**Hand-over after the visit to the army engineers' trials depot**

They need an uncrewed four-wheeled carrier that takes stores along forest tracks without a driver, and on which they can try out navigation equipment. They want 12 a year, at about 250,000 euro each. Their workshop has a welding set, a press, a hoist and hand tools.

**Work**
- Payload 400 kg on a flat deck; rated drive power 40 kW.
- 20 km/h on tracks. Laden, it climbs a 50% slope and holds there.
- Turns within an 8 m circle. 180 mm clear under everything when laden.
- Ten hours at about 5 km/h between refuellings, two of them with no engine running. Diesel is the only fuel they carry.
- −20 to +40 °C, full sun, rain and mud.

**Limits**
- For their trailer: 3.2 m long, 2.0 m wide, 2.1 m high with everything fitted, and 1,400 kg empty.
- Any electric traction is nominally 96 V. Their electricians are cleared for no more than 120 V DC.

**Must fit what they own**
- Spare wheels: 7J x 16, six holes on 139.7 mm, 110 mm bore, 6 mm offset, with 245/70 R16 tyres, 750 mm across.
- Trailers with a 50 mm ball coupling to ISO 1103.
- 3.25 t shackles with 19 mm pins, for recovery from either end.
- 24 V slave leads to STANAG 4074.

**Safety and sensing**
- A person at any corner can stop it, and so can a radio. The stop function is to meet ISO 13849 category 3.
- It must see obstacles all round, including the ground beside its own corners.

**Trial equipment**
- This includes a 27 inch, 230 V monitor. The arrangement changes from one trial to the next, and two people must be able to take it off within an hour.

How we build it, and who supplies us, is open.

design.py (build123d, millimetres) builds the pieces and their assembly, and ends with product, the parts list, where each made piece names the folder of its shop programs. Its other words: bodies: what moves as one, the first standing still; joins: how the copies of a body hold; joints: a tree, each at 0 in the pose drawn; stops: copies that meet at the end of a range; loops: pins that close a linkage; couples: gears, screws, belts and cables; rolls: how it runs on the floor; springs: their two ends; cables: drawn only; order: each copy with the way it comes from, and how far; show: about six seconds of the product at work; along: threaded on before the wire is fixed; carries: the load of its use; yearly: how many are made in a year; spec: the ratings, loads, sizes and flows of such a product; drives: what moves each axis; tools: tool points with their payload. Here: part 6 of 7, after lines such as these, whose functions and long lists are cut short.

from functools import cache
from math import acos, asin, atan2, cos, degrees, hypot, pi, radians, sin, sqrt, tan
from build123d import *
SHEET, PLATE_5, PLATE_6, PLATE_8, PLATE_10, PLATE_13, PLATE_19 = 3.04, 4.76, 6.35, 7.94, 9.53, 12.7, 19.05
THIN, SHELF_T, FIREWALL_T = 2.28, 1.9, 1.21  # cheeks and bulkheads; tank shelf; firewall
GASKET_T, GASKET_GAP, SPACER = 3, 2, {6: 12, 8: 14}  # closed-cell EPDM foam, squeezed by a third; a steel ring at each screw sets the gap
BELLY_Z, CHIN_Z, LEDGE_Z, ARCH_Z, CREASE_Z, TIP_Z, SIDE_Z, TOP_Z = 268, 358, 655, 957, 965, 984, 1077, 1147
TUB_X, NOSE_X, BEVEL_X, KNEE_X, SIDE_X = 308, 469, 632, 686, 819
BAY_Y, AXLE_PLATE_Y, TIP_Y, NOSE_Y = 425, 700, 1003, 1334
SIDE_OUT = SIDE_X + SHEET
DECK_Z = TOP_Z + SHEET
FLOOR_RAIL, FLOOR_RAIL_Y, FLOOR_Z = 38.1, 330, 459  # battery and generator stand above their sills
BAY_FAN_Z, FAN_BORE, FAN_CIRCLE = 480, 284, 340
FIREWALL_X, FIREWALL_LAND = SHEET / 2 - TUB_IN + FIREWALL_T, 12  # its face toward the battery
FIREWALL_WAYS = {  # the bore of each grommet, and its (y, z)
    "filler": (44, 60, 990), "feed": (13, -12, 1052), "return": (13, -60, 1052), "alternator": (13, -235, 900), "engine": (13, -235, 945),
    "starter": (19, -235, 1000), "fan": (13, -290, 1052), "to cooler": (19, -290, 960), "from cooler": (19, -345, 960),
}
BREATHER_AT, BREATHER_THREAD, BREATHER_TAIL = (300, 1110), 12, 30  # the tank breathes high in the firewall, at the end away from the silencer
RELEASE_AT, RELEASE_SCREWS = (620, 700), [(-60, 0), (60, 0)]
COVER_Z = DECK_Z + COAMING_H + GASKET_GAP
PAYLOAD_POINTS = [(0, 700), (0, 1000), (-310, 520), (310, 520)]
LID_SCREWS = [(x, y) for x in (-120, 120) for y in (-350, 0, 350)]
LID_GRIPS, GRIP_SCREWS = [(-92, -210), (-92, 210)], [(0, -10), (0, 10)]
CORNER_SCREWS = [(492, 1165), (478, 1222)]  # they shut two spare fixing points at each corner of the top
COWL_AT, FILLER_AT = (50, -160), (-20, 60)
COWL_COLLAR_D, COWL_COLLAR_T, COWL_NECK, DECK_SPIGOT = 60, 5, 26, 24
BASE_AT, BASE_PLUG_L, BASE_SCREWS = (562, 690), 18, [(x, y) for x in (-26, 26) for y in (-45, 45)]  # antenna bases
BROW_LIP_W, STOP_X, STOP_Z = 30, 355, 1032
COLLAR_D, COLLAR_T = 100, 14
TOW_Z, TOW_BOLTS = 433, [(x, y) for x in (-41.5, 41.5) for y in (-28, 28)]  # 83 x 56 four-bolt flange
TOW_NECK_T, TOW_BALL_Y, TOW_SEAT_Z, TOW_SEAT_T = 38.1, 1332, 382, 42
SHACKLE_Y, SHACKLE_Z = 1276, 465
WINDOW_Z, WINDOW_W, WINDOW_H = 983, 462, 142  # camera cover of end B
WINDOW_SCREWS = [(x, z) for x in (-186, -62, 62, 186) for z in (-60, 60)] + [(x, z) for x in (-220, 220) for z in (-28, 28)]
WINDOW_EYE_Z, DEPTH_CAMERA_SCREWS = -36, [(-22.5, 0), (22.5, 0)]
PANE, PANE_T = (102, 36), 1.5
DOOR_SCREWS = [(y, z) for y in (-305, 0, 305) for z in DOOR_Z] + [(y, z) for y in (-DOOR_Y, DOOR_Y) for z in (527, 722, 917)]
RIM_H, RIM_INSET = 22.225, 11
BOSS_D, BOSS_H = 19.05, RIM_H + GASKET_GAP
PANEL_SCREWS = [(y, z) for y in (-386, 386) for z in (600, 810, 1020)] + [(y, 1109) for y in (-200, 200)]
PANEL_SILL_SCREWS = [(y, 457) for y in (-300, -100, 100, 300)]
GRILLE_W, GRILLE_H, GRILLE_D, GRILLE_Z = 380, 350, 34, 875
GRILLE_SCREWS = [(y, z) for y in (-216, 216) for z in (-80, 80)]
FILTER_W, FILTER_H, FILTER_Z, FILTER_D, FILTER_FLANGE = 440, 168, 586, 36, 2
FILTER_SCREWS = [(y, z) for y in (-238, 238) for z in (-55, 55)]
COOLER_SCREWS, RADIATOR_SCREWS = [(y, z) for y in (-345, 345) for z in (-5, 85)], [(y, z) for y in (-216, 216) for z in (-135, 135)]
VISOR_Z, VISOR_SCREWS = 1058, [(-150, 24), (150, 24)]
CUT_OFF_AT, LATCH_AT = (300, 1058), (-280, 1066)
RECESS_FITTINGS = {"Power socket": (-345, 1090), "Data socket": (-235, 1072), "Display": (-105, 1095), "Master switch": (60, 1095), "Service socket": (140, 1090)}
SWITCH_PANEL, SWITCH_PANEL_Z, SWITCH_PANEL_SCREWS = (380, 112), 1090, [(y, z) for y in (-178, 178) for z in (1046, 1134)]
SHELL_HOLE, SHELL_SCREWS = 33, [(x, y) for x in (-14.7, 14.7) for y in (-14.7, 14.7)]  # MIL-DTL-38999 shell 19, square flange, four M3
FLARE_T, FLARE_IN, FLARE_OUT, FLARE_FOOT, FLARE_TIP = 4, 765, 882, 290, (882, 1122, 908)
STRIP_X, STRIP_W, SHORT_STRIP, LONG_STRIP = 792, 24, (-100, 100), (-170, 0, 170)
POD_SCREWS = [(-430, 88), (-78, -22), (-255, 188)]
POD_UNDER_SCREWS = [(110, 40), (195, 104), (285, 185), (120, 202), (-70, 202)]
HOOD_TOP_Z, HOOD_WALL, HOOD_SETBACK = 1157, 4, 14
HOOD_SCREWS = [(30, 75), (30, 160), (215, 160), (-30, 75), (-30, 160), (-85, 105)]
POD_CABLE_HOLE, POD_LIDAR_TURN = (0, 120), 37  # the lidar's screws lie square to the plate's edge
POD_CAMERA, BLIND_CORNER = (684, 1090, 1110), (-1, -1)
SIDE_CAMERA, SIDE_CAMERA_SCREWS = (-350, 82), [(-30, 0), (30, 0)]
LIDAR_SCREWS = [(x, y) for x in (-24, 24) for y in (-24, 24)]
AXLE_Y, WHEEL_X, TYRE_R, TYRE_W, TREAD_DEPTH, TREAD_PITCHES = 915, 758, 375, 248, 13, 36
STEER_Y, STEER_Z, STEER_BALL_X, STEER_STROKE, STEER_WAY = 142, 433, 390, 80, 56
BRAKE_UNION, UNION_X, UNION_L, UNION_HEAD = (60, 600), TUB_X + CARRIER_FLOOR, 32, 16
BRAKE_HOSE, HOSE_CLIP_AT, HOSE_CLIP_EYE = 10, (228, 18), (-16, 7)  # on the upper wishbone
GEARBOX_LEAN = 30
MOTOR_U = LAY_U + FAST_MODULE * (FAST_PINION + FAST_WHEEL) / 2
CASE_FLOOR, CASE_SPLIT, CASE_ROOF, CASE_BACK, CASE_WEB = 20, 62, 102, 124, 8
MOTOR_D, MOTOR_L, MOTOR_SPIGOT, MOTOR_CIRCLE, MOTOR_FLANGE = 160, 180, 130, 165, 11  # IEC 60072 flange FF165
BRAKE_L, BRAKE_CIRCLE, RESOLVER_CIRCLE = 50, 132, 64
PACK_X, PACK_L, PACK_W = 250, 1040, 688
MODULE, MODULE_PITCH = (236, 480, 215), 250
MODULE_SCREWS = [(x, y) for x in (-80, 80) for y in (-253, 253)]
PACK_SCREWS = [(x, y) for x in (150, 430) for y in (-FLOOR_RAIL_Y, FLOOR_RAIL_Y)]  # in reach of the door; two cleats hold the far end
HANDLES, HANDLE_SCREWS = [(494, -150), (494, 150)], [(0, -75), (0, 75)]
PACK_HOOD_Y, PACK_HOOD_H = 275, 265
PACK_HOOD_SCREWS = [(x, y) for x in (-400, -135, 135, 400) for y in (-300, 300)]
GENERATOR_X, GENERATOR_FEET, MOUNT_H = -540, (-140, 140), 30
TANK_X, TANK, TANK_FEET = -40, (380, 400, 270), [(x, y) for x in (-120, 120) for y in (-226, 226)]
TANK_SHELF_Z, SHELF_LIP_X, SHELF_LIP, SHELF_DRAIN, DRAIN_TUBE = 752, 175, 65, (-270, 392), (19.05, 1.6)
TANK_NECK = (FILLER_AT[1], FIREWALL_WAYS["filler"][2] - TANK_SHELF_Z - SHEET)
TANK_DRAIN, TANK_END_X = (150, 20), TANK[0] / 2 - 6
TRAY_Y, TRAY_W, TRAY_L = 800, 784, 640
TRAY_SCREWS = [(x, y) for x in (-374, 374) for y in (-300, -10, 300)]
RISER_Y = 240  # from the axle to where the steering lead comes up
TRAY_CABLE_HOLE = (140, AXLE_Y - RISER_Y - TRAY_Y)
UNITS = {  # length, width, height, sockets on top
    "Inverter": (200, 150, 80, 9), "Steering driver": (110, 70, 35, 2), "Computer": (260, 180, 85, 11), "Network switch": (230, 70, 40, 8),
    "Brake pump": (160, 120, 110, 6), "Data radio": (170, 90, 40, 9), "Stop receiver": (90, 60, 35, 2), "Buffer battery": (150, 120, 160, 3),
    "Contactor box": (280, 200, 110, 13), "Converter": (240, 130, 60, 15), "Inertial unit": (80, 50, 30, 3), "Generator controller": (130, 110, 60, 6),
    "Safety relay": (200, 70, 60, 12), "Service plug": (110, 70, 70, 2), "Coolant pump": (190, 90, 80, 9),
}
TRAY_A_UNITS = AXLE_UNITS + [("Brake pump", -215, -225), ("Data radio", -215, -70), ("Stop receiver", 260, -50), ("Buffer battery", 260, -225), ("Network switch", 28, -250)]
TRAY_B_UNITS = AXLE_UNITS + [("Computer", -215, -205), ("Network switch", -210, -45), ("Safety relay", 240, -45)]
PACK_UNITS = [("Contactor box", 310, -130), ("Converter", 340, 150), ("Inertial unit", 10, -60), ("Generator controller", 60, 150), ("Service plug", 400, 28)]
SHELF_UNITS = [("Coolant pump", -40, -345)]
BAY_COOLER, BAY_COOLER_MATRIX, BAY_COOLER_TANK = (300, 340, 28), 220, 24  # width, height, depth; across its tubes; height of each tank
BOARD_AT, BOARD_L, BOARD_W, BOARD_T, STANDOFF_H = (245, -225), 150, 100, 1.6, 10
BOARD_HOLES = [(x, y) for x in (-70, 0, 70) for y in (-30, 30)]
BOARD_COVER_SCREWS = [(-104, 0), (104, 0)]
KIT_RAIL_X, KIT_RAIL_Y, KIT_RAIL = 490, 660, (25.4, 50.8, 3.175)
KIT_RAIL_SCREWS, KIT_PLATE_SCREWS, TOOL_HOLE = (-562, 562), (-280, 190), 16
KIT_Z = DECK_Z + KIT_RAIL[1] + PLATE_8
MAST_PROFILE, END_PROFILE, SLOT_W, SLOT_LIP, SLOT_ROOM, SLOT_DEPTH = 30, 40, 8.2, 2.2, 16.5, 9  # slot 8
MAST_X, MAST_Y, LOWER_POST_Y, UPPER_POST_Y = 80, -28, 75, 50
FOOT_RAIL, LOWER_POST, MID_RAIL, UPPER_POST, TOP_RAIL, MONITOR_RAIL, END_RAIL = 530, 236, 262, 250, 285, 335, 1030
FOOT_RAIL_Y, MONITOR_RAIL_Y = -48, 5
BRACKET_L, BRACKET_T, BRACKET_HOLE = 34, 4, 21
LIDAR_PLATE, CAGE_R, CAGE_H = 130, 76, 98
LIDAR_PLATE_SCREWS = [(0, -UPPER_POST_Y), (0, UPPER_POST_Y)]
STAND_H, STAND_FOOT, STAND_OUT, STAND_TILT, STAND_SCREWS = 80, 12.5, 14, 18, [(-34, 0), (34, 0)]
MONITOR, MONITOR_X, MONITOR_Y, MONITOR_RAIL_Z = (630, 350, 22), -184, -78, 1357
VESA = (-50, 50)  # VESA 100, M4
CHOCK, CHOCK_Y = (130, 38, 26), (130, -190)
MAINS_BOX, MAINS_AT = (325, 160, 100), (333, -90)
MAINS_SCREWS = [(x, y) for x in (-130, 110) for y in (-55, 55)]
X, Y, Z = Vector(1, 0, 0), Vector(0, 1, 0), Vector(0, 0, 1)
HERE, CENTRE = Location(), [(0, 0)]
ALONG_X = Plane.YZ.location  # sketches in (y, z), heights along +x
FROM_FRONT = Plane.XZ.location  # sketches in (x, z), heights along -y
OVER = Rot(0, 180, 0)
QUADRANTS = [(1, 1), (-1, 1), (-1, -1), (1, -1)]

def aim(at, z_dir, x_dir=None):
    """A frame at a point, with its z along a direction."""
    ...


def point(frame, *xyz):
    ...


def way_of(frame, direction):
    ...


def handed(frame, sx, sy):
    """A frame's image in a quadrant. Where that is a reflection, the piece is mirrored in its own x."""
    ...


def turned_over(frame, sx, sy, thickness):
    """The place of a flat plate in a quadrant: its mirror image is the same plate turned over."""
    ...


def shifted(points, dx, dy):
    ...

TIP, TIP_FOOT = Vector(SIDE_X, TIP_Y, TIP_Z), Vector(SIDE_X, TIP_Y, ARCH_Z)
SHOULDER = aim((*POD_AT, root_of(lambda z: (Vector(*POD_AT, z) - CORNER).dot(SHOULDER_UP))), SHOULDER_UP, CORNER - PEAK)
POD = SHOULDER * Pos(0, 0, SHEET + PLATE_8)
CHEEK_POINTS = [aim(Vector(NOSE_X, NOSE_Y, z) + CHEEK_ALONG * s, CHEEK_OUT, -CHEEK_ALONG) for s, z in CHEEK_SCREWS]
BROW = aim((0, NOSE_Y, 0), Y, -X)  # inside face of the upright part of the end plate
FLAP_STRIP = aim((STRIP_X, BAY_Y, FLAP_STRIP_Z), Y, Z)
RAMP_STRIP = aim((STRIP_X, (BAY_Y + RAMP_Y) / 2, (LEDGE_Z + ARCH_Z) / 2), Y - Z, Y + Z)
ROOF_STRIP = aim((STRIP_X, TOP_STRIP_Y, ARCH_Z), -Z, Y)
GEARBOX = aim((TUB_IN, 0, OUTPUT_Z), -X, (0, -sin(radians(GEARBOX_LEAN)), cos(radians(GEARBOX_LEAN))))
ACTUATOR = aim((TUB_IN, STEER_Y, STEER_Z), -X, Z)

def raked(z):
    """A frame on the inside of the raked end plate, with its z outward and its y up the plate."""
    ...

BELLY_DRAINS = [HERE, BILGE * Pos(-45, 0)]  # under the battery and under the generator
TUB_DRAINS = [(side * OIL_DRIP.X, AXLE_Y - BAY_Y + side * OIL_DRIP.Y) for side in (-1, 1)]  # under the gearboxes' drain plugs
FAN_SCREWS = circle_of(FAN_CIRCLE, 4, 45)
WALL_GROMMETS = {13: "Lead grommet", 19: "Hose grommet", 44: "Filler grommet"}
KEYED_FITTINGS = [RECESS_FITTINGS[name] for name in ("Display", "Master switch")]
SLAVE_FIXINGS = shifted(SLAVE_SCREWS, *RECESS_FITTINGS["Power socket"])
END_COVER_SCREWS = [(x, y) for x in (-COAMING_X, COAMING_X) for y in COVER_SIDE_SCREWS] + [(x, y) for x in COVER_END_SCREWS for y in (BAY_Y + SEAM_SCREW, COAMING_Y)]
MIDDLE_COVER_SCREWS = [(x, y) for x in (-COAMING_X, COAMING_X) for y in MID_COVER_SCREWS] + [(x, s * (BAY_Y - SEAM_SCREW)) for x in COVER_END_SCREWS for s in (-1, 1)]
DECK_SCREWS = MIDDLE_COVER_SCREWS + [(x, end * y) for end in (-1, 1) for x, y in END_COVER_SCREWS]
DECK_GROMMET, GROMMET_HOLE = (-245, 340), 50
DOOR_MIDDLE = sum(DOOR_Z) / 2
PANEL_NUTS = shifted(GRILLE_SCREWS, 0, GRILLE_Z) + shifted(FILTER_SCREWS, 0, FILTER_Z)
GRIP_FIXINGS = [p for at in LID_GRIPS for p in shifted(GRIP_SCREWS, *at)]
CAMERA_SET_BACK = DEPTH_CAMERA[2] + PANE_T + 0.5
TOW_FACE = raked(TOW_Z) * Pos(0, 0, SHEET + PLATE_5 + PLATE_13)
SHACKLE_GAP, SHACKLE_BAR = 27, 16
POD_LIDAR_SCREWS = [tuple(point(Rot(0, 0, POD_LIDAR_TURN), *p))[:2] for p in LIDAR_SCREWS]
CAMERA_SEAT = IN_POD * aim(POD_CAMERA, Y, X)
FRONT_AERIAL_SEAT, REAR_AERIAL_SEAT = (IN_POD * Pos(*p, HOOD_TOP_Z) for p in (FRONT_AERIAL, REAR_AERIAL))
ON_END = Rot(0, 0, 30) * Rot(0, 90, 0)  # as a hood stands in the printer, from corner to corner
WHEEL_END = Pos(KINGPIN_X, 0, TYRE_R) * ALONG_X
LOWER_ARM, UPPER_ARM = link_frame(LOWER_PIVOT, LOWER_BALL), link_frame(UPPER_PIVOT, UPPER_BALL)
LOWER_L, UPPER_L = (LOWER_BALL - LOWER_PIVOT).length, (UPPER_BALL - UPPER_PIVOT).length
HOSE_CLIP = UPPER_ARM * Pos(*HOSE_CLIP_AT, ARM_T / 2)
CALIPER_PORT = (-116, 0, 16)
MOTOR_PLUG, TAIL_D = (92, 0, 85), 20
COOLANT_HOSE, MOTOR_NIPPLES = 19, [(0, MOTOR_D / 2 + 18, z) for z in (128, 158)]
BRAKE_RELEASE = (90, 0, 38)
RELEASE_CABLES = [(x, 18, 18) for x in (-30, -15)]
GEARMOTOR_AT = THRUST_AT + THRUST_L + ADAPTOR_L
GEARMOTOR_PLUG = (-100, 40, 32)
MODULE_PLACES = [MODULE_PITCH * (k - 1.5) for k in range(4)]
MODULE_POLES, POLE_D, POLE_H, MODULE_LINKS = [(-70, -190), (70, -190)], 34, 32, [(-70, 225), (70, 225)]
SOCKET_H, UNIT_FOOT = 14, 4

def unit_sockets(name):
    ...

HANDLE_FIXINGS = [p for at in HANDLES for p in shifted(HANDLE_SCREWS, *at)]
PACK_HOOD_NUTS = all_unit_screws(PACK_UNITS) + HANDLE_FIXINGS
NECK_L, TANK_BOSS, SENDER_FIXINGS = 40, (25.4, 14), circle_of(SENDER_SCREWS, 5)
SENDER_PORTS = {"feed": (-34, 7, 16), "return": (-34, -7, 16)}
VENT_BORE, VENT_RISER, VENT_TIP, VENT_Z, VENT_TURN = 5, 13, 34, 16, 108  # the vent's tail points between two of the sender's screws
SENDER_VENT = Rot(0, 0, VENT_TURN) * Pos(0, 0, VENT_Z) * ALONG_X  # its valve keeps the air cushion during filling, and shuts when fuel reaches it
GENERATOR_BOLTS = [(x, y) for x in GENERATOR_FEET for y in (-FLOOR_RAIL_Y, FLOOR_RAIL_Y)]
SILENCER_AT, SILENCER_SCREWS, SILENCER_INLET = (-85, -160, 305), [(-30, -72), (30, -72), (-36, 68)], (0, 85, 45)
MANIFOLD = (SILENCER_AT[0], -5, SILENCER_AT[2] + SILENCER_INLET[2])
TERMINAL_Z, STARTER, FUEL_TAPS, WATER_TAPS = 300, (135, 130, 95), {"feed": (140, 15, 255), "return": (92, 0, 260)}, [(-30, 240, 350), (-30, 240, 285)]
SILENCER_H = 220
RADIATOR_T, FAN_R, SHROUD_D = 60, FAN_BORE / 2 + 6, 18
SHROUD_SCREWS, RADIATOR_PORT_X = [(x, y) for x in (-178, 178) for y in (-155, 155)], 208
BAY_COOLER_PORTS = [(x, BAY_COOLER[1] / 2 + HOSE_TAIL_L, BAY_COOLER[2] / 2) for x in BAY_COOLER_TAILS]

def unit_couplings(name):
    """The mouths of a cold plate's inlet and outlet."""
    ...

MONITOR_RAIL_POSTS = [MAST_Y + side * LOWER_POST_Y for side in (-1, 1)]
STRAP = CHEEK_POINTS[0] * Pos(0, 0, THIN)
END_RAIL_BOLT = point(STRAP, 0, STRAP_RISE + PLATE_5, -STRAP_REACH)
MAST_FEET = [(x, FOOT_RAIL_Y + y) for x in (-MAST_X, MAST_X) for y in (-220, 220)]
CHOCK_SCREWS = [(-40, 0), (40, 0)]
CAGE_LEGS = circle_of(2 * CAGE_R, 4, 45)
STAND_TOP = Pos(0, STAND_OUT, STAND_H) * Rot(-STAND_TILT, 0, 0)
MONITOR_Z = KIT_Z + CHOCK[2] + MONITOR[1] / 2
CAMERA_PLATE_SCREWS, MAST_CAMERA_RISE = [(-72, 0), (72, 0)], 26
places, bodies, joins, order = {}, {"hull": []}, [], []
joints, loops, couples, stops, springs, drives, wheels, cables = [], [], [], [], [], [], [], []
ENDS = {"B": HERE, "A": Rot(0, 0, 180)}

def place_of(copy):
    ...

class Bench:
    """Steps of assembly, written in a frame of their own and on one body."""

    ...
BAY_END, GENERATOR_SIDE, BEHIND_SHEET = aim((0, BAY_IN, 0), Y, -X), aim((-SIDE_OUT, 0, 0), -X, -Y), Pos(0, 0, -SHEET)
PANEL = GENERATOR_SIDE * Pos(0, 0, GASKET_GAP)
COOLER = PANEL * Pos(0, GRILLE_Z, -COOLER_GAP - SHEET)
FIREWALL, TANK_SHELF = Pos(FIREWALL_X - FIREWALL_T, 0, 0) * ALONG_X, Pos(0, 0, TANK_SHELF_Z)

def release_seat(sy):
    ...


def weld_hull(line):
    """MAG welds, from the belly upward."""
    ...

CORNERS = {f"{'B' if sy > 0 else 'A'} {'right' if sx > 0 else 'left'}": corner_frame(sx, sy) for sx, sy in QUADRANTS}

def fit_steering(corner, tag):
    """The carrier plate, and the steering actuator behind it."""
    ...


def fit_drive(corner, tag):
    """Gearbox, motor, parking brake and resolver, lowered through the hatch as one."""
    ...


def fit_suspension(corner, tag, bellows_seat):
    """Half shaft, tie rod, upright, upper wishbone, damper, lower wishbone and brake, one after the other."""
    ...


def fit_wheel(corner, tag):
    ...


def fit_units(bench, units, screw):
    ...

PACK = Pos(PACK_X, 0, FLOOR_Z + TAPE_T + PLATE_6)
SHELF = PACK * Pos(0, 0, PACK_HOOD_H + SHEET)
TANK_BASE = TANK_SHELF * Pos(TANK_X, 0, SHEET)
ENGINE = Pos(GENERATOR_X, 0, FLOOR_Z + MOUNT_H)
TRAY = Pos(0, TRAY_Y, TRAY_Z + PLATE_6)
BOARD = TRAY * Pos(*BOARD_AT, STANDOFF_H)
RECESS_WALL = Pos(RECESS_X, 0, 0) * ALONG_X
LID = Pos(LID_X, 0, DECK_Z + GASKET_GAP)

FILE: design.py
def fit_supply(line):
    """Drains, grommets, switches, bay coolers and fans, battery, tank, generator, cooler and the two trays."""
    for at in BELLY_DRAINS:
        line.at(Pos(0, 0, BELLY_Z) * at).put("Drain valve", way=-Z, snap=["Belly-1"])
    for number, end in enumerate(ENDS.values(), 1):
        for x, y in TUB_DRAINS:
            line.put("Drain valve", end * Pos(x, BAY_Y + y, BELLY_Z), -Z, snap=[f"Tub floor-{number}"])
    for d, *at in FIREWALL_WAYS.values():
        line.at(FIREWALL).put(WALL_GROMMETS[d], Pos(*at), snap=["Firewall-1"])
    line.fasten("Tank breather", [BREATHER_AT], on=FIREWALL, under=True, travel=150, then=[Z * -100, X * -600])
    line.fasten("Stud nut", [BREATHER_AT], FIREWALL_T, FIREWALL, travel=150)
    for number, sy in enumerate((1, -1), 1):
        line.put("Slide tape", Pos(0, sy * FLOOR_RAIL_Y, FLOOR_Z), X + Z * 0.1, 1100, glue=[f"Floor rail-{number}"])
        line.fasten("Release lever", on=release_seat(sy), travel=60, then=[X * 400])
        line.fasten("Screw M6x12", RELEASE_SCREWS, UNIT_FOOT, release_seat(sy), travel=60, then=[X * 400])
    wall, switches = line.at(RECESS_WALL), line.aside(RECESS_WALL * Pos(0, 0, SHEET))
    switches.put("Switch panel", Pos(0, SWITCH_PANEL_Z))
    for plate, names in ((wall, ("Power socket", "Data socket")), (switches, ("Display", "Master switch", "Service socket"))):
        for name in names:
            plate.put(name, Pos(*RECESS_FITTINGS[name], SHEET))
        plate.fasten("Screw M3x8", shifted(SHELL_SCREWS, *RECESS_FITTINGS[names[-1]]), SHEET + 3)
    wall.fasten("Button screw M5x12", SLAVE_FIXINGS, under=True, travel=200)
    switches.fasten("Panel nut", KEYED_FITTINGS, under=True)
    wall.take(switches, "switch panel")
    wall.fasten("Button screw M5x10", SWITCH_PANEL_SCREWS, 2 * SHEET)
    for end in ENDS.values():
        blower = line.at(end * BAY_END * Pos(0, BAY_FAN_Z, THIN))  # carries the heat of battery and gears to the coolant and the hull's skin
        blower.fasten("Bay cooler", travel=40, then=[Y * 900])
        blower.fasten("Cooling fan", z=BAY_COOLER[2], travel=40, then=[Y * 900])
        blower.fasten("Screw M6x40", FAN_SCREWS, BAY_COOLER[2] + UNIT_FOOT, travel=100, then=[Y * 900])
        for x in (-STOP_X, STOP_X):
            seat = line.at(end * BROW * Pos(x, STOP_Z))
            seat.put("Stop collar", Pos(0, 0, SHEET))
            seat.unit(["Stop switch", "Stop button"], Pos(0, 0, SHEET + COLLAR_T))
            seat.fasten("Panel nut", under=True, travel=300, then=[Y * 250])

    pack = line.aside(PACK)
    pack.put("Battery tray", Pos(0, 0, -PLATE_6))
    for x in MODULE_PLACES:
        pack.put("Battery module", Pos(x, 0), travel=260)
        pack.fasten("Screw M6x10", shifted(MODULE_SCREWS, x, 0), UNIT_FOOT)
    pack.put_with_nuts("Battery hood", HERE, PACK_HOOD_NUTS, Pos(0, 0, PACK_HOOD_H), travel=300)
    pack.fasten("Screw M6x10", PACK_HOOD_SCREWS, SHEET)
    lid = pack.at(PACK.inverse() * SHELF)
    fit_units(lid, PACK_UNITS, "Screw M6x12")
    lid.fasten("Pack handle", HANDLES)
    lid.fasten("Screw M6x12", HANDLE_FIXINGS, UNIT_FOOT)
    line.take(pack, "battery pack", X, 1200)
    line.fasten("Screw M8x16", PACK_SCREWS, on=PACK, travel=100, then=[X * 1200])

    tank = line.aside(TANK_BASE)  # TIG welded
    floor = tank.put("Tank floor", Pos(0, 0, -SHEET))
    shell = tank.put("Tank shell", weld=[floor])
    for piece, side in (("Tank end", 1), ("Tank filler end", -1)):
        end = tank.put(piece, Pos(side * TANK_END_X - SHEET / 2, 0) * ALONG_X, X * side, weld=[floor, shell])
    tank.put("Tank neck", aim((-TANK_END_X - SHEET / 2, *TANK_NECK), -X), -X, weld=[end])
    drain = tank.at(aim((-TANK_END_X - SHEET / 2, *TANK_DRAIN), -X))
    drain.put("Tank boss", weld=[end])
    mouth = tank.at(Pos(0, 0, TANK[2] + SHEET))
    mouth.put("Tank flange", weld=[shell])
    drain.fasten("Oil plug", z=TANK_BOSS[1])
    mouth.put("Tank sender", Pos(0, 0, PLATE_8), travel=300)
    mouth.fasten("Button screw M5x10", SENDER_FIXINGS, PLATE_8 + 3)
    line.take(tank, "fuel tank", Z, 600)
    line.fasten("Screw M6x10", TANK_FEET, on=TANK_BASE)
    fit_units(line.at(TANK_SHELF), SHELF_UNITS, "Screw M6x12")

    line.fasten("Generator mount", GENERATOR_BOLTS, -MOUNT_H, ENGINE, travel=120, then=[X * -600])
    engine = line.aside(ENGINE)
    engine.put("Generator")
    engine.put("Silencer", Pos(SILENCER_AT))
    engine.fasten("Screw M8x16", SILENCER_SCREWS, UNIT_FOOT, Pos(SILENCER_AT))
    line.take(engine, "generator set", -X, 600)
    line.fasten("Screw M8x20", GENERATOR_BOLTS, 8, ENGINE, travel=100, then=[X * -600])
    cooler = line.aside(COOLER)
    plate = cooler.put("Cooler plate")
    cooler.put("Cooler seal", Pos(0, 0, SHEET), glue=[plate])
    cooler.put("Radiator", way=-Z)
    cooler.fasten("Button screw M6x12", RADIATOR_SCREWS, SHEET)
    cooler.put("Radiator fan", Pos(0, 0, -RADIATOR_T) * OVER, -Z)
    cooler.fasten("Screw M6x12", SHROUD_SCREWS, -RADIATOR_T - UNIT_FOOT, under=True)
    line.take(cooler, "cooler", -X)  # its hoses are clipped on beside and under it, before the panel goes on
    line.fasten("Button screw M6x10", COOLER_SCREWS, SHEET, COOLER)

    for (letter, end), units in zip(ENDS.items(), (TRAY_B_UNITS, TRAY_A_UNITS)):
        tray = line.aside(end * TRAY)
        plate = tray.put(f"Tray {letter}", Pos(0, 0, -PLATE_6))
        tray.put("Grommet", Pos(*TRAY_CABLE_HOLE, -PLATE_6), snap=[plate])
        fit_units(tray, units, "Screw M6x10")
        if letter == "B":
            board = tray.at(Pos(*BOARD_AT))
            board.fasten("Standoff", BOARD_HOLES)
            board.put("Control board", Pos(0, 0, STANDOFF_H))
            board.fasten("Screw M3x6", BOARD_HOLES, STANDOFF_H + BOARD_T)
            board.put("Board cover")
            board.fasten("Screw M6x10", BOARD_COVER_SCREWS, SHEET)
        line.take(tray, f"tray {letter}", Z, 450)
        line.fasten("Screw M6x12", TRAY_SCREWS, on=end * TRAY)


CAMERA_COVER = BROW * Pos(0, WINDOW_Z, SHEET + PLATE_6 + GASKET_GAP)
NOSE_CAMERA = Pos(0, WINDOW_EYE_Z, -CAMERA_SET_BACK)


def lay_gasket(line, piece, under, seats, screws, spacer="Small spacer"):
    """A self-adhesive gasket under a cover, with its spacers."""
    seat = line.at(under * Pos(0, 0, -GASKET_GAP))
    seat.put(piece, glue=seats)
    seat.fasten(spacer, screws)


def close_hull(line):
    """Door, generator panel, lid, camera cover and deck."""
    door = line.at(Pos(SIDE_OUT, 0, DOOR_MIDDLE) * ALONG_X)
    door.put("Door gasket", Pos(0, 0, RIM_H), glue=[f"Door rim {bar_name}-{k}" for bar_name in ("rail", "post") for k in (1, 2)])
    door.put("Door", Pos(0, 0, BOSS_H))
    line.fasten("Flange screw M8x16", DOOR_SCREWS, SIDE_OUT + BOSS_H + SHEET, ALONG_X)

    panel = line.aside(PANEL)
    panel.fasten("Clinch nut", PANEL_NUTS, under=True, press=[panel.put("Generator panel")])
    panel.put("Grille", Pos(0, GRILLE_Z, SHEET))
    panel.fasten("Flange screw M6x10", shifted(GRILLE_SCREWS, 0, GRILLE_Z), 2 * SHEET)
    panel.put("Grille visor", Pos(0, VISOR_Z, SHEET))
    panel.fasten("Flange screw M6x16", shifted(VISOR_SCREWS, 0, VISOR_Z), 2 * SHEET)
    panel.fasten("Lock nut M6", shifted(VISOR_SCREWS, 0, VISOR_Z), under=True)
    for name, (y, z) in (("Engine stop switch", CUT_OFF_AT), ("Engine start switch", LATCH_AT)):
        panel.put(name, Pos(-y, z, SHEET))
        panel.fasten("Panel nut", [(-y, z)], under=True)
    lay_gasket(line, "Panel gasket", PANEL, ["Generator side-1"], PANEL_SCREWS + PANEL_SILL_SCREWS)
    line.take(panel, "generator panel", -X)
    line.fasten("Button screw M6x12", PANEL_SCREWS, SHEET, PANEL)
    line.at(PANEL).put("Filter sill", Pos(0, PANEL_SILL_SCREWS[0][1], SHEET))
    line.fasten("Button screw M6x16", PANEL_SILL_SCREWS, 2 * SHEET, PANEL)
    inlet = line.at(PANEL * Pos(0, FILTER_Z, SHEET))
    inlet.unit(["Air filter", "Air filter frame"])
    inlet.fasten("Button screw M6x10", FILTER_SCREWS, FILTER_FLANGE)

    lid = line.aside(LID)
    lid.put("Generator lid")
    lid.put("Cowl collar", Pos(*COWL_AT, PLATE_5))
    lid.put("Exhaust cowl", Pos(*COWL_AT, PLATE_5 + COWL_COLLAR_T))
    lid.fasten("Cowl washer", [COWL_AT], under=True, travel=60)
    lid.fasten("Deck fitting nut", [COWL_AT], -COWL_COLLAR_T, under=True, travel=60)
    lid.put("Fuel filler", Pos(*FILLER_AT, PLATE_5))
    lid.fasten("Deck fitting nut", [FILLER_AT], under=True, travel=50)
    lid.fasten("Lid grip", LID_GRIPS, PLATE_5)
    lid.fasten("Screw M6x14", GRIP_FIXINGS, under=True)
    lay_gasket(line, "Lid gasket", LID, ["Top plate-1"], LID_SCREWS)
    line.take(lid, "lid")
    line.fasten("Button screw M6x16", LID_SCREWS, PLATE_5, LID)

    window = line.aside(CAMERA_COVER)
    cover = window.put("Camera cover")
    window.put("Camera pane", Pos(0, WINDOW_EYE_Z, -PANE_T), -Z, glue=[cover])
    window.put("Camera cradle", Pos(0, WINDOW_EYE_Z), -Z, glue=[cover])
    window.unit(["Depth camera", "Depth camera glass"], NOSE_CAMERA, Y)
    window.fasten("Screw M3x8", DEPTH_CAMERA_SCREWS, -4, NOSE_CAMERA, under=True)
    lay_gasket(line, "Window gasket", CAMERA_COVER, ["Window frame-1"], WINDOW_SCREWS)
    line.take(window, "nose camera", Y)
    line.fasten("Button screw M5x12", WINDOW_SCREWS, SHEET, CAMERA_COVER)

    coamings = [f"{piece}-{k + 1}" for piece in ("Side coaming", "Cross coaming", "Seam coaming") for k in range(len(places[piece]))]
    lay_gasket(line, "Deck gasket", Pos(0, 0, COVER_Z), coamings, DECK_SCREWS, "Large spacer")
    middle = line.put("Middle deck cover", Pos(0, 0, COVER_Z))
    line.put("Deck grommet", Pos(*DECK_GROMMET, COVER_Z), snap=[middle])
    line.fasten("Deck screw", MIDDLE_COVER_SCREWS, COVER_Z + PLATE_6)
    for end in ENDS.values():
        line.at(end * Pos(0, 0, COVER_Z)).put_with_nuts("End deck cover", Pos(0, TRAY_Y), PAYLOAD_POINTS, HERE, nut="Payload nut")
        line.fasten("Deck screw", END_COVER_SCREWS, COVER_Z + PLATE_6, end)


def fit_shoulder(line, sx, sy):
    """Flare, sensor pod, antenna base, shackle and the fittings on the cheek."""
    hand, letter = "right" if sx == sy else "left", "B" if sy > 0 else "A"

    def here(frame):
        return handed(frame, sx, sy)

    def sided(points):
        return [(sx * sy * u, v) for u, v in points]
    line.put(f"Flare {hand}", here(Pos(TIP_FOOT)), X * sx, 250)
    for frame, piece, screws in ((FLAP_STRIP, "Short", SHORT_STRIP), (RAMP_STRIP, "Long", LONG_STRIP), (ROOF_STRIP, "Short", SHORT_STRIP)):
        line.fasten(f"{piece} flare strip", z=FLARE_T, on=here(frame), travel=10)
        line.fasten("Button screw M6x16", [(s, 0) for s in screws], FLARE_T + SHEET, here(frame))

    pod = line.aside()
    pod.put(f"Pod plate {letter}", turned_over(POD * Pos(0, 0, -PLATE_8), sx, sy, PLATE_8))
    top = pod.at(here(POD))
    top.unit(["Lidar", "Lidar window"], Rot(0, 0, sx * sy * POD_LIDAR_TURN))
    top.fasten("Screw M4x16", sided(POD_LIDAR_SCREWS), -PLATE_8, under=True)
    blind = (sx, sy) == BLIND_CORNER
    front = [("Satellite antenna" if sy < 0 else "Puck antenna", FRONT_AERIAL_SEAT)] + [("Pod camera", CAMERA_SEAT)] * (not blind)
    rear = [("Puck antenna", REAR_AERIAL_SEAT)] * (sy < 0)
    for piece, fittings in ((f"Front hood {'blind' if blind else hand}", front), (f"Rear hood {letter} {hand}", rear)):
        shell = line.aside()
        name = shell.put(piece, here(POD) * ON_END.inverse())
        for fitting, seat in fittings:
            shell.at(here(POD * seat)).put(fitting)
            shell.fasten("Stud nut", z=-HOOD_WALL, on=here(POD * seat), under=True, travel=10)
        top.take(shell, f"{name} fitted")
    top.fasten("Tapping screw", sided(HOOD_SCREWS), -PLATE_8, under=True)
    if sy < 0:
        camera = top.at(Pos(*sided([SIDE_CAMERA])[0]))
        camera.put("Side camera")
        camera.fasten("Button screw M5x10", SIDE_CAMERA_SCREWS, 4)
    line.at(here(POD)).take(pod, f"pod {letter} {hand}")
    line.fasten("Flange screw M8x20", sided(POD_SCREWS), on=here(POD))
    line.fasten("Screw M6x10", sided(POD_UNDER_SCREWS), on=here(SHOULDER), under=True, travel=40, then=[X * (-420 * sx), Y * (-120 * sy), Z * 400])

    line.put("Antenna base", here(Pos(*BASE_AT, DECK_Z)))
    line.fasten("Screw M6x14", BASE_SCREWS, 6, here(Pos(*BASE_AT, DECK_Z)))
    line.fasten("Button screw M6x10", [(sx * x, sy * y) for x, y in CORNER_SCREWS], DECK_Z)
    line.at(here(STRAP)).put("Rail strap")
    line.at(here(CHEEK_POINTS[3])).put("Lashing tab", Pos(0, 0, THIN))
    for at, under_head in zip(CHEEK_POINTS, (PLATE_5, 0, 0, SHEET)):
        line.fasten("Flange screw M8x16", z=THIN + under_head, on=here(at))
    eye = Pos(sx * (TUB_X + PLATE_19 / 2), sy * SHACKLE_Y, SHACKLE_Z - 0.5) * Rot(0, 0, 0 if sx > 0 else 180)
    shackle = line.at(body=f"shackle {letter} {'right' if sx > 0 else 'left'}")
    shackle.put("Shackle bow", eye, Y * sy - Z)
    shackle.fasten("Shackle pin", z=SHACKLE_GAP / 2 + SHACKLE_BAR, on=eye * ALONG_X, travel=60)
    line.joint(shackle.body, "hinge", "hull", eye.position, X, slack=True)


def fit_tow_ball(line):
    end = line.at(ENDS["A"])
    hitch = end.aside()
    plate = hitch.put("Tow plate", TOW_FACE * Pos(0, 0, -PLATE_13))
    hitch.put("Tow neck", Pos(-TOW_NECK_T / 2, TOW_BALL_Y, TOW_SEAT_Z) * ALONG_X, Y, weld=[plate])
    hitch.put("Tow ball", Pos(0, TOW_BALL_Y, TOW_SEAT_Z))
    end.take(hitch, "tow hitch", Y)
    end.fasten("Bolt M10x45", TOW_BOLTS, on=TOW_FACE)
    end.fasten("Lock nut M10", TOW_BOLTS, -PLATE_10, raked(TOW_Z), under=True, travel=18, then=[Y * -200, Z * 900])


def guarded_lidar(bench, at, name):
    """A lidar on its plate, under a welded cage."""
    cage = bench.aside(at * Pos(0, 0, PLATE_6))
    ring = cage.put("Cage ring", Pos(0, 0, CAGE_H))
    for p in CAGE_LEGS:
        cage.put("Cage leg", Pos(*p), -Z, weld=[ring])
    head = bench.aside(at)
    head.put("Lidar plate")
    head.unit(["Lidar", "Lidar window"], Pos(0, 0, PLATE_6))
    head.take(cage, f"cage of {name}")
    head.fasten("Sunk screw M4x12", LIDAR_SCREWS + CAGE_LEGS, under=True)
    bench.at(at).take(head, name)


class Framework:
    """Slotted profiles. Each gets its slot nuts from one end before it goes on."""

    def __init__(self, bench, size):
        self.bench, self.size, self.members = bench, size, []

    def member(self, piece, length, at, way=Z):
        group = self.bench.aside()
        name = group.put(piece, at)
        self.members.append((group, at, length, []))
        self.bench.take(group, f"{name} with nuts", way)

    def nut(self, seat):
        """A slot nut under a point of a profile's face; the seat's z is the face's normal."""
        for group, at, length, nuts in self.members:
            inside = point(at.inverse() * seat, 0, 0, -self.size / 2)
            if hypot(inside.X, inside.Y) < 0.1 and abs(inside.Z) < length / 2:
                if not nuts:
                    group.step(nuts, way_of(at, Z), length)
                nuts.append(group.copy("Slot nut", aim(seat.position, way_of(seat, Z), way_of(at, Z))))

    def screw(self, piece, seat, grip, points=((0, 0),), then=()):
        for p in points:
            self.nut(seat * Pos(*p))
        self.bench.fasten(piece, points, grip, seat, travel=32 if then else grip + 9, then=then)

    def bracket(self, at, out, up):
        """A corner bracket where a post meets a rail."""
        sideways = [out.cross(up) * out.cross(up).dot(at - (0, MAST_Y, 0)) * 2]
        self.bench.put("Corner bracket", aim(at, up, out), out + up, 20)
        self.screw("Button screw M6x12", aim(at + out * BRACKET_HOLE, up), BRACKET_T, then=sideways)
        self.screw("Button screw M6x12", aim(at + up * BRACKET_HOLE, out), BRACKET_T, then=sideways)


LOWER_POST_Z = KIT_Z + MAST_PROFILE
UPPER_POST_Z = LOWER_POST_Z + LOWER_POST + MAST_PROFILE
MAST_TOP = UPPER_POST_Z + UPPER_POST + MAST_PROFILE
MAST_FRONT = MAST_Y + UPPER_POST_Y + MAST_PROFILE / 2
CAMERA_PLATE = aim((0, MAST_FRONT, MAST_TOP - MAST_PROFILE / 2), Y, -X)
MAST_DEVICES = [("Action camera", aim((MAST_X, MAST_FRONT, UPPER_POST_Z + 52), Y, -X) ),
                ("Compass", aim((-MAST_X, MAST_FRONT, MAST_TOP - 130), Y, -X)),
                ("Compass", aim((-MAST_X, 2 * MAST_Y - MAST_FRONT, MAST_TOP - 130), -Y, X)),
                ("Router", aim((MAST_X + MAST_PROFILE / 2, MAST_Y + LOWER_POST_Y, LOWER_POST_Z + 130), X, Y))]
END_STAND = Pos(0, END_RAIL_BOLT.Y, END_RAIL_BOLT.Z + END_PROFILE)

def fit_kit(line):
    """The mast with its monitor and inverter, and a rail with a lidar at each end."""
    half = MAST_PROFILE / 2
    kit = line.aside()
    kit.put("Kit plate", Pos(0, 0, KIT_Z - PLATE_8))
    for x in (-KIT_RAIL_X, KIT_RAIL_X):
        kit.put("Kit rail", Pos(x, 0, DECK_Z + KIT_RAIL[1] / 2) * FROM_FRONT, -Z)
        kit.fasten("Button screw M6x20", [(x, y) for y in KIT_PLATE_SCREWS], KIT_Z)
        kit.fasten("Lock nut M6", [(x, y) for y in KIT_PLATE_SCREWS], KIT_Z - PLATE_8 - KIT_RAIL[2], under=True, travel=60)
    mast = Framework(kit, MAST_PROFILE)
    for x in (-MAST_X, MAST_X):
        mast.member("Mast foot rail", FOOT_RAIL, Pos(x, FOOT_RAIL_Y, KIT_Z + half) * FROM_FRONT)
        for y in MONITOR_RAIL_POSTS:
            mast.member("Mast lower post", LOWER_POST, Pos(x, y, LOWER_POST_Z + LOWER_POST / 2))
        mast.member("Mast middle rail", MID_RAIL, Pos(x, MAST_Y, UPPER_POST_Z - half) * FROM_FRONT)
        for y in MONITOR_RAIL_POSTS:
            for side in (-1, 1):
                mast.bracket(Vector(x, y + side * half, LOWER_POST_Z), Y * side, Z)
                mast.bracket(Vector(x, y + side * half, LOWER_POST_Z + LOWER_POST), Y * side, -Z)
        for side in (-1, 1):
            mast.member("Mast upper post", UPPER_POST, Pos(x, MAST_Y + side * UPPER_POST_Y, UPPER_POST_Z + UPPER_POST / 2))
            mast.bracket(Vector(x, MAST_Y + side * (UPPER_POST_Y + half), UPPER_POST_Z), Y * side, Z)
    mast.screw("Screw M6x16", Pos(0, 0, KIT_Z) * OVER, PLATE_8, MAST_FEET)
    for y in (MAST_Y - UPPER_POST_Y, MAST_Y + UPPER_POST_Y):
        mast.member("Mast top rail", TOP_RAIL, Pos(0, y, MAST_TOP - half) * ALONG_X)
        for x in (-MAST_X, MAST_X):
            for side in (-1, 1):
                mast.bracket(Vector(x + side * half, y, MAST_TOP - MAST_PROFILE), X * side, -Z)
    eye = kit.aside(CAMERA_PLATE)
    eye.put("Camera plate")
    eye.unit(["Depth camera", "Depth camera glass"], Pos(0, MAST_CAMERA_RISE, SHEET))
    eye.fasten("Screw M3x8", shifted(DEPTH_CAMERA_SCREWS, 0, MAST_CAMERA_RISE), under=True)
    guarded_lidar(kit, Pos(0, MAST_Y, MAST_TOP), "mast lidar")
    mast.screw("Screw M6x14", Pos(0, MAST_Y, MAST_TOP), PLATE_6, LIDAR_PLATE_SCREWS)
    kit.take(eye, "mast camera", Y)
    mast.screw("Button screw M6x10", CAMERA_PLATE, SHEET, CAMERA_PLATE_SCREWS)
    for piece, seat in MAST_DEVICES:
        kit.at(seat).put(piece)
        mast.screw("Button screw M6x12", seat, BRACKET_T)

    for y in CHOCK_Y:
        kit.put("Monitor chock", Pos(MONITOR_X, y, KIT_Z))
        kit.fasten("Tapping screw", shifted(CHOCK_SCREWS, MONITOR_X, y), KIT_Z - PLATE_8, under=True)
    kit.put("Monitor rail", aim((-MAST_X - MAST_PROFILE, MONITOR_RAIL_Y, MONITOR_RAIL_Z), Y, X), -X)
    for y in MONITOR_RAIL_POSTS:
        mast.screw("Flange screw M6x35", aim((-MAST_X - half, y, MONITOR_RAIL_Z), -X), MAST_PROFILE)
    kit.put("Monitor", Pos(MONITOR_X, MONITOR_Y, MONITOR_Z) * ALONG_X, -X)
    kit.fasten("Screw M4x30", [(MONITOR_Y + v, MONITOR_RAIL_Z) for v in VESA], -MAST_X - half - SLOT_DEPTH, ALONG_X, travel=250)
    mains = kit.put("Mains inverter", Pos(*MAINS_AT, KIT_Z))
    kit.fasten("Screw M6x16", shifted(MAINS_SCREWS, *MAINS_AT), KIT_Z - PLATE_8, under=True)
    strap = kit.copy("Lashing strap", Pos(*MAINS_AT, KIT_Z))
    kit.steps.append({"put": [strap], "in_place": "tied"})
    joins.append([strap, mains, "tie"])
    line.take(kit, "navigation kit")
    line.fasten("Screw M8x16", [(x, y) for x in (-KIT_RAIL_X, KIT_RAIL_X) for y in KIT_RAIL_SCREWS], DECK_Z + KIT_RAIL[2], travel=70)

    for letter, frame in ENDS.items():
        end = line.at(frame)
        rail = Framework(end, END_PROFILE)
        rail.member("End rail", END_RAIL, END_STAND * aim((0, 0, -END_PROFILE / 2), X, Z))
        end.fasten("Flange screw M6x45", [(side * END_RAIL_BOLT.X, 0) for side in (-1, 1)], on=END_STAND)
        stand = end.put("Lidar stand", END_STAND)
        rail.screw("Screw M6x20", END_STAND, STAND_FOOT, STAND_SCREWS)
        end.fasten("Insert", LIDAR_PLATE_SCREWS, on=END_STAND * STAND_TOP, press=[stand])  # knurled and melted in
        guarded_lidar(end, END_STAND * STAND_TOP, f"end lidar {letter}")
        end.fasten("Screw M6x14", LIDAR_PLATE_SCREWS, PLATE_6, END_STAND * STAND_TOP)


def build_vehicle():
    line = Bench(steps=order)
    weld_hull(line)
    fit_tow_ball(line)
    for tag, frame in CORNERS.items():
        fit_steering(line.at(frame), tag)
    for tag, frame in CORNERS.items():
        fit_drive(line.at(frame), tag)
    for number, (tag, frame) in enumerate(CORNERS.items(), 1):
        fit_suspension(line.at(frame), tag, f"Bellows seat-{number}")
    for sx, sy in QUADRANTS:
        fit_shoulder(line, sx, sy)
    fit_supply(line)
    close_hull(line)
    for tag, frame in CORNERS.items():
        fit_wheel(line.at(frame), tag)
    fit_kit(line)


build_vehicle()



TRACTION, SIGNAL, STOP_LINE, HOSE = "#e8701a rubber", "black rubber", "yellow rubber", "#1a1a1a rubber"
WATER_LANE, POWER_LANE, SUPPLY_LANE, CONTROL_LANE, DATA_LANE = 975, 1005, 1030, 1055, 1080  # heights at which the looms cross the hull
PACK_LANE, BESIDE_TANK = 922, 178  # z of the hoses over the battery's hood, and x where they pass the tank
BOARD_PORTS = {"supply": (-55, -1), "contactors": (-33, -1), "cooling": (-11, -1), "A right": (11, -1), "A left": (33, -1), "brake pump": (55, -1),
               "computer": (-55, 1), "generator": (-33, 1), "B left": (-11, 1), "B right": (11, 1), "safety": (44, 1)}
PORT_Y, PORT_H = 42, 10
POD_GATE = (600, AXLE_Y, 1050)
taken = {}


def lead(d, finish, *corners, sweep=0, end_on="hull"):
    """A cable along straight runs between corners, each rounded as widely as asked, or to four diameters."""
    corners, stations = [Vector(c) for c in corners], []
    runs = [b - a for a, b in zip(corners, corners[1:])]
    wanted = [0, *[max(sweep, 4 * d, 25) * tan(radians(a.get_angle(b)) / 2) for a, b in zip(runs, runs[1:])], 0]
    for start, run, first, last in zip(corners, runs, wanted, wanted[1:]):
        marks = [first, run.length - last] if first + last < run.length - 5 else [run.length * first / (first + last)]
        stations += [["hull", list(start + run.normalized() * s), list(run.normalized())] for s in marks]
    stations[-1][0] = end_on
    cables.append({"d": d, "finish": finish, "through": stations})


def socket(unit, lane):
    """The next free socket of a unit, and the point above it in a lane."""
    name = unit.rpartition("-")[0]
    taken[unit] = taken.get(unit, -1) + 1
    mouth = point(place_of(unit), *unit_sockets(name)[taken[unit]], UNITS[name][2] + SOCKET_H)
    return [mouth, Vector(mouth.X, mouth.Y, lane)]


def under_recess(unit):
    """From a socket on the battery's hood inward, until the way up is free."""
    mouth, above = socket(unit, 985)
    return [mouth, above, Vector(440, above.Y, above.Z)]


def port(name, lane=CONTROL_LANE):
    """From a header of the control board out under its cover, and up."""
    x, side = BOARD_PORTS[name]
    return [point(BOARD, x, side * y, z) for y, z in ((PORT_Y, PORT_H), (PORT_Y, 32), (84, 32), (84, lane - BOARD.position.Z))]


def loom(d, finish, start, end):
    """Joins two ends, side by side with the other cables of its lane where it passes a bulkhead."""
    a, b = Vector(start[-1]), Vector(end[-1])
    gates = [y for y in (-BAY_Y, BAY_Y) if min(a.Y, b.Y) < y < max(a.Y, b.Y)][::1 if b.Y > a.Y else -1]
    lane = round(b.Z)
    taken[lane] = taken.get(lane, 0) + (d + 3) * bool(gates)
    lead(d, finish, *start, *[(290 - taken[lane], y, lane) for y in gates], *reversed(end))


def risen(frame, lane, *points):
    """Points in a frame, and from the last one plumb into a lane."""
    points = [point(frame, *p) for p in points]
    return [*points, Vector(points[-1].X, points[-1].Y, lane)]


def through_firewall(name):
    """From the engine's side, straight through a grommet."""
    _, y, z = FIREWALL_WAYS[name]
    return [Vector(FIREWALL_X + x, y, z) for x in (-60, 60)]


def past_tank(name):
    """Through a grommet of the firewall, and on beside the tank."""
    start = through_firewall(name)[0]
    return [start, Vector(SHELF_LIP_X + 15, start.Y, start.Z)]


def wire_battery():
    """The string, parted in its middle by the service plug, and the cell monitors' data line."""
    d, lane, pole_y, pole_z, out = 25, 960, MODULE_POLES[0][1], MODULE[2] + POLE_H / 2, PACK_L / 2 + 50  # the leads rise midway between hood and door
    minus, plus = ([x + pole for x in MODULE_PLACES] for pole, _ in MODULE_POLES)
    for k in (0, 2):
        lead(d, TRACTION, point(PACK, plus[k] + POLE_D / 2, pole_y, pole_z), point(PACK, minus[k + 1] - POLE_D / 2, pole_y, pole_z))
    loom(d, TRACTION, risen(PACK, lane, (plus[3] + POLE_D / 2, pole_y, pole_z), (out, pole_y, pole_z)), socket("Contactor box-1", lane))
    loom(10, TRACTION, socket("Contactor box-1", 910), socket("Converter-1", 910))
    for x, y, unit in ((minus[2], -50, "Service plug-1"), (plus[1], -10, "Service plug-1"), (minus[0], 40, "Contactor box-1")):
        loom(d, TRACTION, risen(PACK, lane, (x, pole_y + POLE_D / 2, pole_z), (x, y, pole_z), (out, y, pole_z)), socket(unit, lane))
    (link_in, link_y), (link_out, _) = MODULE_LINKS
    link_z = MODULE[2] + SOCKET_H / 2
    for x, next_x in zip(MODULE_PLACES, MODULE_PLACES[1:]):
        lead(6, SIGNAL, point(PACK, x + link_out + 7, link_y, link_z), point(PACK, next_x + link_in - 7, link_y, link_z))
    loom(6, SIGNAL, risen(PACK, 910, (MODULE_PLACES[-1] + link_out + 7, link_y, link_z), (out, link_y, link_z)), socket("Contactor box-1", 910))


def wire_generator():
    loom(13, TRACTION, socket("Contactor box-1", 930), socket("Generator controller-1", 930))
    loom(7, SIGNAL, socket("Converter-1", 880), socket("Generator controller-1", 880))
    for name, finish, x in (("alternator", TRACTION, 80), ("engine", SIGNAL, 40)):
        d, y, z = FIREWALL_WAYS[name]
        loom(d, finish, risen(ENGINE, z, (x, y, TERMINAL_Z)) + past_tank(name)[1:], socket("Generator controller-1", z))
    starter, (gate, beyond) = point(ENGINE, *STARTER), through_firewall("starter")
    loom(19, "red rubber", [*risen(HERE, gate.Z - 80, starter, starter + Y * 140), (gate.X - 40, gate.Y + 100, gate.Z - 80), gate - X * 40, beyond], socket("Buffer battery-1", SUPPLY_LANE))
    for switch, y in (("Engine stop switch-1", -110), ("Engine start switch-1", -170)):
        back = point(place_of(switch), 0, 0, -28)
        loom(5, SIGNAL, [back, back + X * 280], risen(ENGINE, back.Z + 30, (60, y, TERMINAL_Z)))
    loom(6, SIGNAL, risen(place_of("Tank sender-1"), 1100, (8, 0, 28)), socket("Generator controller-1", 1100))


def wire_stops():
    """Each stop has its own four-core cable, with both channels and no supply in it."""
    for number in range(1, 5):
        loom(6, STOP_LINE, [point(place_of(f"Stop switch-{number}"), 0, 0, z) for z in (-42, -130)], socket("Safety relay-1", CONTROL_LANE))
    loom(6, STOP_LINE, under_recess("Contactor box-1"), socket("Safety relay-1", CONTROL_LANE))
    for unit in ("Stop receiver-1", *(f"Inverter-{number}" for number in range(1, 5))):
        loom(6, STOP_LINE, socket(unit, CONTROL_LANE), socket("Safety relay-1", CONTROL_LANE))
    loom(6, SIGNAL, port("safety", 940), socket("Safety relay-1", 940))


def wire_supply():
    for fitting, d, unit in (("Power socket", 12, "Converter"), ("Display", 5, "Contactor box"), ("Service socket", 6, "Contactor box"), ("Data socket", 6, "Computer")):
        back = point(place_of(f"{fitting}-1"), 0, 0, -28)
        if unit == "Computer":
            loom(d, SIGNAL, [back, back - X * 170], socket("Computer-1", DATA_LANE))
        else:
            loom(d, SIGNAL, risen(HERE, 930, back, back - X * 70), socket(f"{unit}-1", 930))
    back = point(place_of("Master switch-1"), 0, 0, -28)
    loom(8, "red rubber", risen(HERE, 930, back + Y * 4.5, back + (-70, 4.5, 0)), socket("Converter-1", 930))
    loom(8, "red rubber", [back - Y * 4.5, back - (140, 4.5, 0)], socket("Buffer battery-1", SUPPLY_LANE))
    for unit in ("Buffer battery-1", "Computer-1", "Network switch-1", "Network switch-2", "Brake pump-1", "Safety relay-1", "Stop receiver-1"):
        loom(8, SIGNAL, [*socket("Converter-1", 985), (440, 100, 985)], socket(unit, SUPPLY_LANE))
    loom(8, SIGNAL, [*socket("Converter-1", 880), (230, 60, 880), (230, -300, 880)], socket("Coolant pump-1", 880))
    past_tray = [(0, FAN_R, 34), (0, FAN_R + 40, 34), (0, FAN_R + 100, 34 - BAY_COOLER[2])]
    for fan_copy in ("Cooling fan-1", "Cooling fan-2"):
        loom(7, SIGNAL, [*socket("Converter-1", 985), (440, 100, 985)], risen(place_of(fan_copy), SUPPLY_LANE, *past_tray))
    for name, unit in (("supply", "Converter-1"), ("contactors", "Contactor box-1")):
        loom(6, SIGNAL, under_recess(unit), port(name))
    for name, unit in (("cooling", "Coolant pump-1"), ("brake pump", "Brake pump-1"), ("computer", "Computer-1"), ("generator", "Generator controller-1")):
        loom(6, SIGNAL, port(name), socket(unit, CONTROL_LANE))
    for a, b in (("Computer-1", "Network switch-1"), ("Network switch-1", "Network switch-2"), ("Network switch-2", "Data radio-1"), ("Inertial unit-1", "Computer-1")):
        loom(6, "blue rubber", socket(a, DATA_LANE), socket(b, DATA_LANE))
    loom(5, SIGNAL, [point(CAMERA_COVER * NOSE_CAMERA, 0, 0, z) for z in (0, -80)], socket("Network switch-1", DATA_LANE))


def plumb_generator():
    """Exhaust, fuel and the engine's coolant. The fuel hoses are fire-resistant, to ISO 7840 A1."""
    silencer = place_of("Silencer-1")
    lead(44, "stainless steel", point(ENGINE, *MANIFOLD), point(silencer, *SILENCER_INLET))  # lagged flexible pipes
    lead(44, "stainless steel", point(silencer, 0, 0, SILENCER_H), point(place_of("Exhaust cowl-1"), 0, 0, -COWL_NECK - DECK_SPIGOT))
    filler, neck = point(LID, *FILLER_AT, PLATE_5 - 40), point(place_of("Tank neck-1"), 0, 0, NECK_L)
    lead(44, HOSE, filler, filler - Z * 65, neck - X * 170, neck)  # with a moulded elbow
    for name, tap in FUEL_TAPS.items():
        way, barb = through_firewall(name), point(place_of("Tank sender-1"), *SENDER_PORTS[name])
        lead(13, HOSE, *risen(ENGINE, way[0].Z, tap), *way, barb - X * 60, barb)
    vent, tail = place_of("Tank sender-1") * SENDER_VENT, point(place_of("Tank breather-1"), 0, 0, -BREATHER_TAIL)
    lead(13, HOSE, point(vent, 0, 0, VENT_TIP), point(vent, 0, 0, VENT_TIP + 80), tail + X * 80, tail)  # rises all the way, so that it drains into the tank
    for z, tap, bow in zip((60, -130), WATER_TAPS, (350, 330)):
        mouth, tap = point(COOLER, -RADIATOR_PORT_X, z, -RADIATOR_T), point(ENGINE, *tap)
        lead(22, HOSE, mouth, mouth + X * 55, (mouth.X + 55, bow, (mouth.Z + tap.Z) / 2), (tap.X, bow, tap.Z), tap)


def plumb_drives():
    """The drives' coolant: from the radiator to the pump, through each end's cold plates, bay cooler, inverters and motors, and back."""
    def nipple(number, k):
        return risen(place_of(f"Motor stator-{number}"), WATER_LANE, MOTOR_NIPPLES[k], Vector(MOTOR_NIPPLES[k]) + Y * 25)

    def at_pump(end):
        start = socket("Coolant pump-1", WATER_LANE)
        return start + [Vector(230, start[1].Y + 60, WATER_LANE)] * (end == "B")

    def coupling(unit, k, lane):
        return risen(place_of(f"{unit}-1"), lane, unit_couplings(unit)[k])

    def tail(number, k, lane):
        mouth = Vector(BAY_COOLER_PORTS[k])
        return risen(place_of(f"Bay cooler-{number}"), lane, mouth, mouth + Y * 30, mouth + (0, 100, 14))

    def hose(start, finish, *by):
        """Through points (x, y) of the lane in which it starts, or (x, y, z)."""
        lead(COOLANT_HOSE, HOSE, *start, *[(*p, start[-1].Z)[:3] for p in by], *reversed(finish))

    def feed_b():
        hose(socket("Coolant pump-1", WATER_LANE), tail(1, 1, WATER_LANE), (BESIDE_TANK, -250), (BESIDE_TANK, 300))
        hose(tail(1, 0, WATER_LANE), coupling("Computer", 1, WATER_LANE))
        hose(coupling("Computer", 0, WATER_LANE), socket("Inverter-1", WATER_LANE), (-200, 690), (-20, 690), (60, 810, POWER_LANE))

    def feed_a():
        hose(socket("Coolant pump-1", PACK_LANE), coupling("Converter", 1, PACK_LANE), (20, -255), (BESIDE_TANK, -255), (BESIDE_TANK, 270), (600, 270))
        hose(coupling("Converter", 0, PACK_LANE), coupling("Generator controller", 1, PACK_LANE))
        hose(coupling("Generator controller", 0, PACK_LANE), tail(2, 0, PACK_LANE), (BESIDE_TANK + 27, 90), (BESIDE_TANK + 27, -340))
        hose(tail(2, 1, WATER_LANE), socket("Inverter-3", WATER_LANE), (-60, -600))
    for name, z in (("to cooler", 110), ("from cooler", -110)):
        mouth, (gate, beyond) = point(COOLER, RADIATOR_PORT_X, z, -RADIATOR_T), through_firewall(name)
        loom(COOLANT_HOSE, HOSE, [mouth, mouth + X * 45, (mouth.X + 45, gate.Y, mouth.Z), gate - X * 120, beyond], socket("Coolant pump-1", gate.Z))
    hub, (gate, beyond) = point(place_of("Radiator fan-1"), 0, 0, SHROUD_D + 48), through_firewall("fan")
    loom(13, SIGNAL, [hub, hub + X * 50, (-560, -60, 960), (-440, -140, gate.Z), gate, beyond], socket("Coolant pump-1", gate.Z))
    for end, feed, (a, b) in zip(ENDS, (feed_b, feed_a), ((1, 2), (3, 4))):
        feed()  # cold plates and bay cooler get the coolest water
        stations = [*(socket(f"Inverter-{k}", WATER_LANE) for k in (a, b, b)), nipple(b, 0), nipple(b, 1), nipple(a, 0), nipple(a, 1), at_pump(end)]
        for start, finish in zip(stations[::2], stations[1::2]):
            loom(COOLANT_HOSE, HOSE, start, finish)


def wire_corner(tag, frame, number):
    """Motor, brake, resolver, steering motor and brake line."""
    inverter, driver, lane = f"Inverter-{number}", f"Steering driver-{number}", 965
    motor = frame * GEARBOX * Pos(MOTOR_U, 0, CASE_BACK)
    upright = motor * Rot(0, 0, GEARBOX_LEAN)
    loom(18, TRACTION, [*(start := socket("Contactor box-1", POWER_LANE - 10)), (380, start[0].Y, POWER_LANE)], socket(inverter, POWER_LANE))
    loom(18, TRACTION, risen(motor, lane, MOTOR_PLUG, Vector(MOTOR_PLUG) + Z * 70), socket(inverter, lane))
    loom(5, SIGNAL, risen(upright, lane, (75, 0, MOTOR_L + BRAKE_L / 2)), socket(inverter, lane))
    loom(6, "green rubber", risen(upright, lane, (26, 0, MOTOR_L + BRAKE_L + 12)), socket(inverter, lane))
    loom(6, SIGNAL, port(tag), socket(inverter, CONTROL_LANE))
    loom(8, TRACTION, socket(inverter, 930), socket(driver, 930))
    x, y, z = Vector(GEARMOTOR_PLUG) + Z * GEARMOTOR_AT
    loom(9, TRACTION, risen(frame * ACTUATOR, 940, (x, y, z), (x, y + 30, z), (-10, y + 30, z), (60, RISER_Y - STEER_Y, z)), socket(driver, 940))
    lever = place_of(f"Release lever-{1 if tag[0] == 'B' else 2}")
    start = risen(lever, 900, RELEASE_CABLES[number % 2])
    loom(7, SIGNAL, [*start, (380, start[0].Y * 0.85, 900)], risen(motor * Pos(0, 0, MOTOR_L), 950, BRAKE_RELEASE, Vector(BRAKE_RELEASE) + X * 25))  # Bowden cable

    y, z = BRAKE_UNION
    loom(4.8, "copper", risen(frame, SUPPLY_LANE, (UNION_X - UNION_L, y, z), (255, y, z), (255, y, 745), (55, y, 745)), socket("Brake pump-1", SUPPLY_LANE))
    # The hose bows over the upper wishbone to its clip, crosses the kingpin above the ball joint, and comes down inside the rim.
    arm, upright, along_arm = f"upper arm {tag}", f"upright {tag}", way_of(UPPER_ARM, X)
    hose = [("hull", (UNION_X + UNION_HEAD, y, z), X), (arm, point(UPPER_ARM, 100, 55, 85), along_arm - Y * 0.3),
            *[(arm, point(HOSE_CLIP, x, *HOSE_CLIP_EYE), along_arm) for x in (-8, 8)],
            (arm, point(UPPER_ARM, UPPER_L - 38, 20, 44), along_arm), (upright, point(WHEEL_END, -14, 166, 0), X * 0.3 - Y - Z * 0.2),
            (upright, point(WHEEL_END, -95, 105, -15), (-0.3, -0.5, -1)), (upright, point(WHEEL_END, *CALIPER_PORT), X)]
    cables.append({"d": BRAKE_HOSE, "finish": HOSE, "through": [[body, list(point(frame, *at)), list(way_of(frame, Vector(way).normalized()))] for body, at, way in hose]})
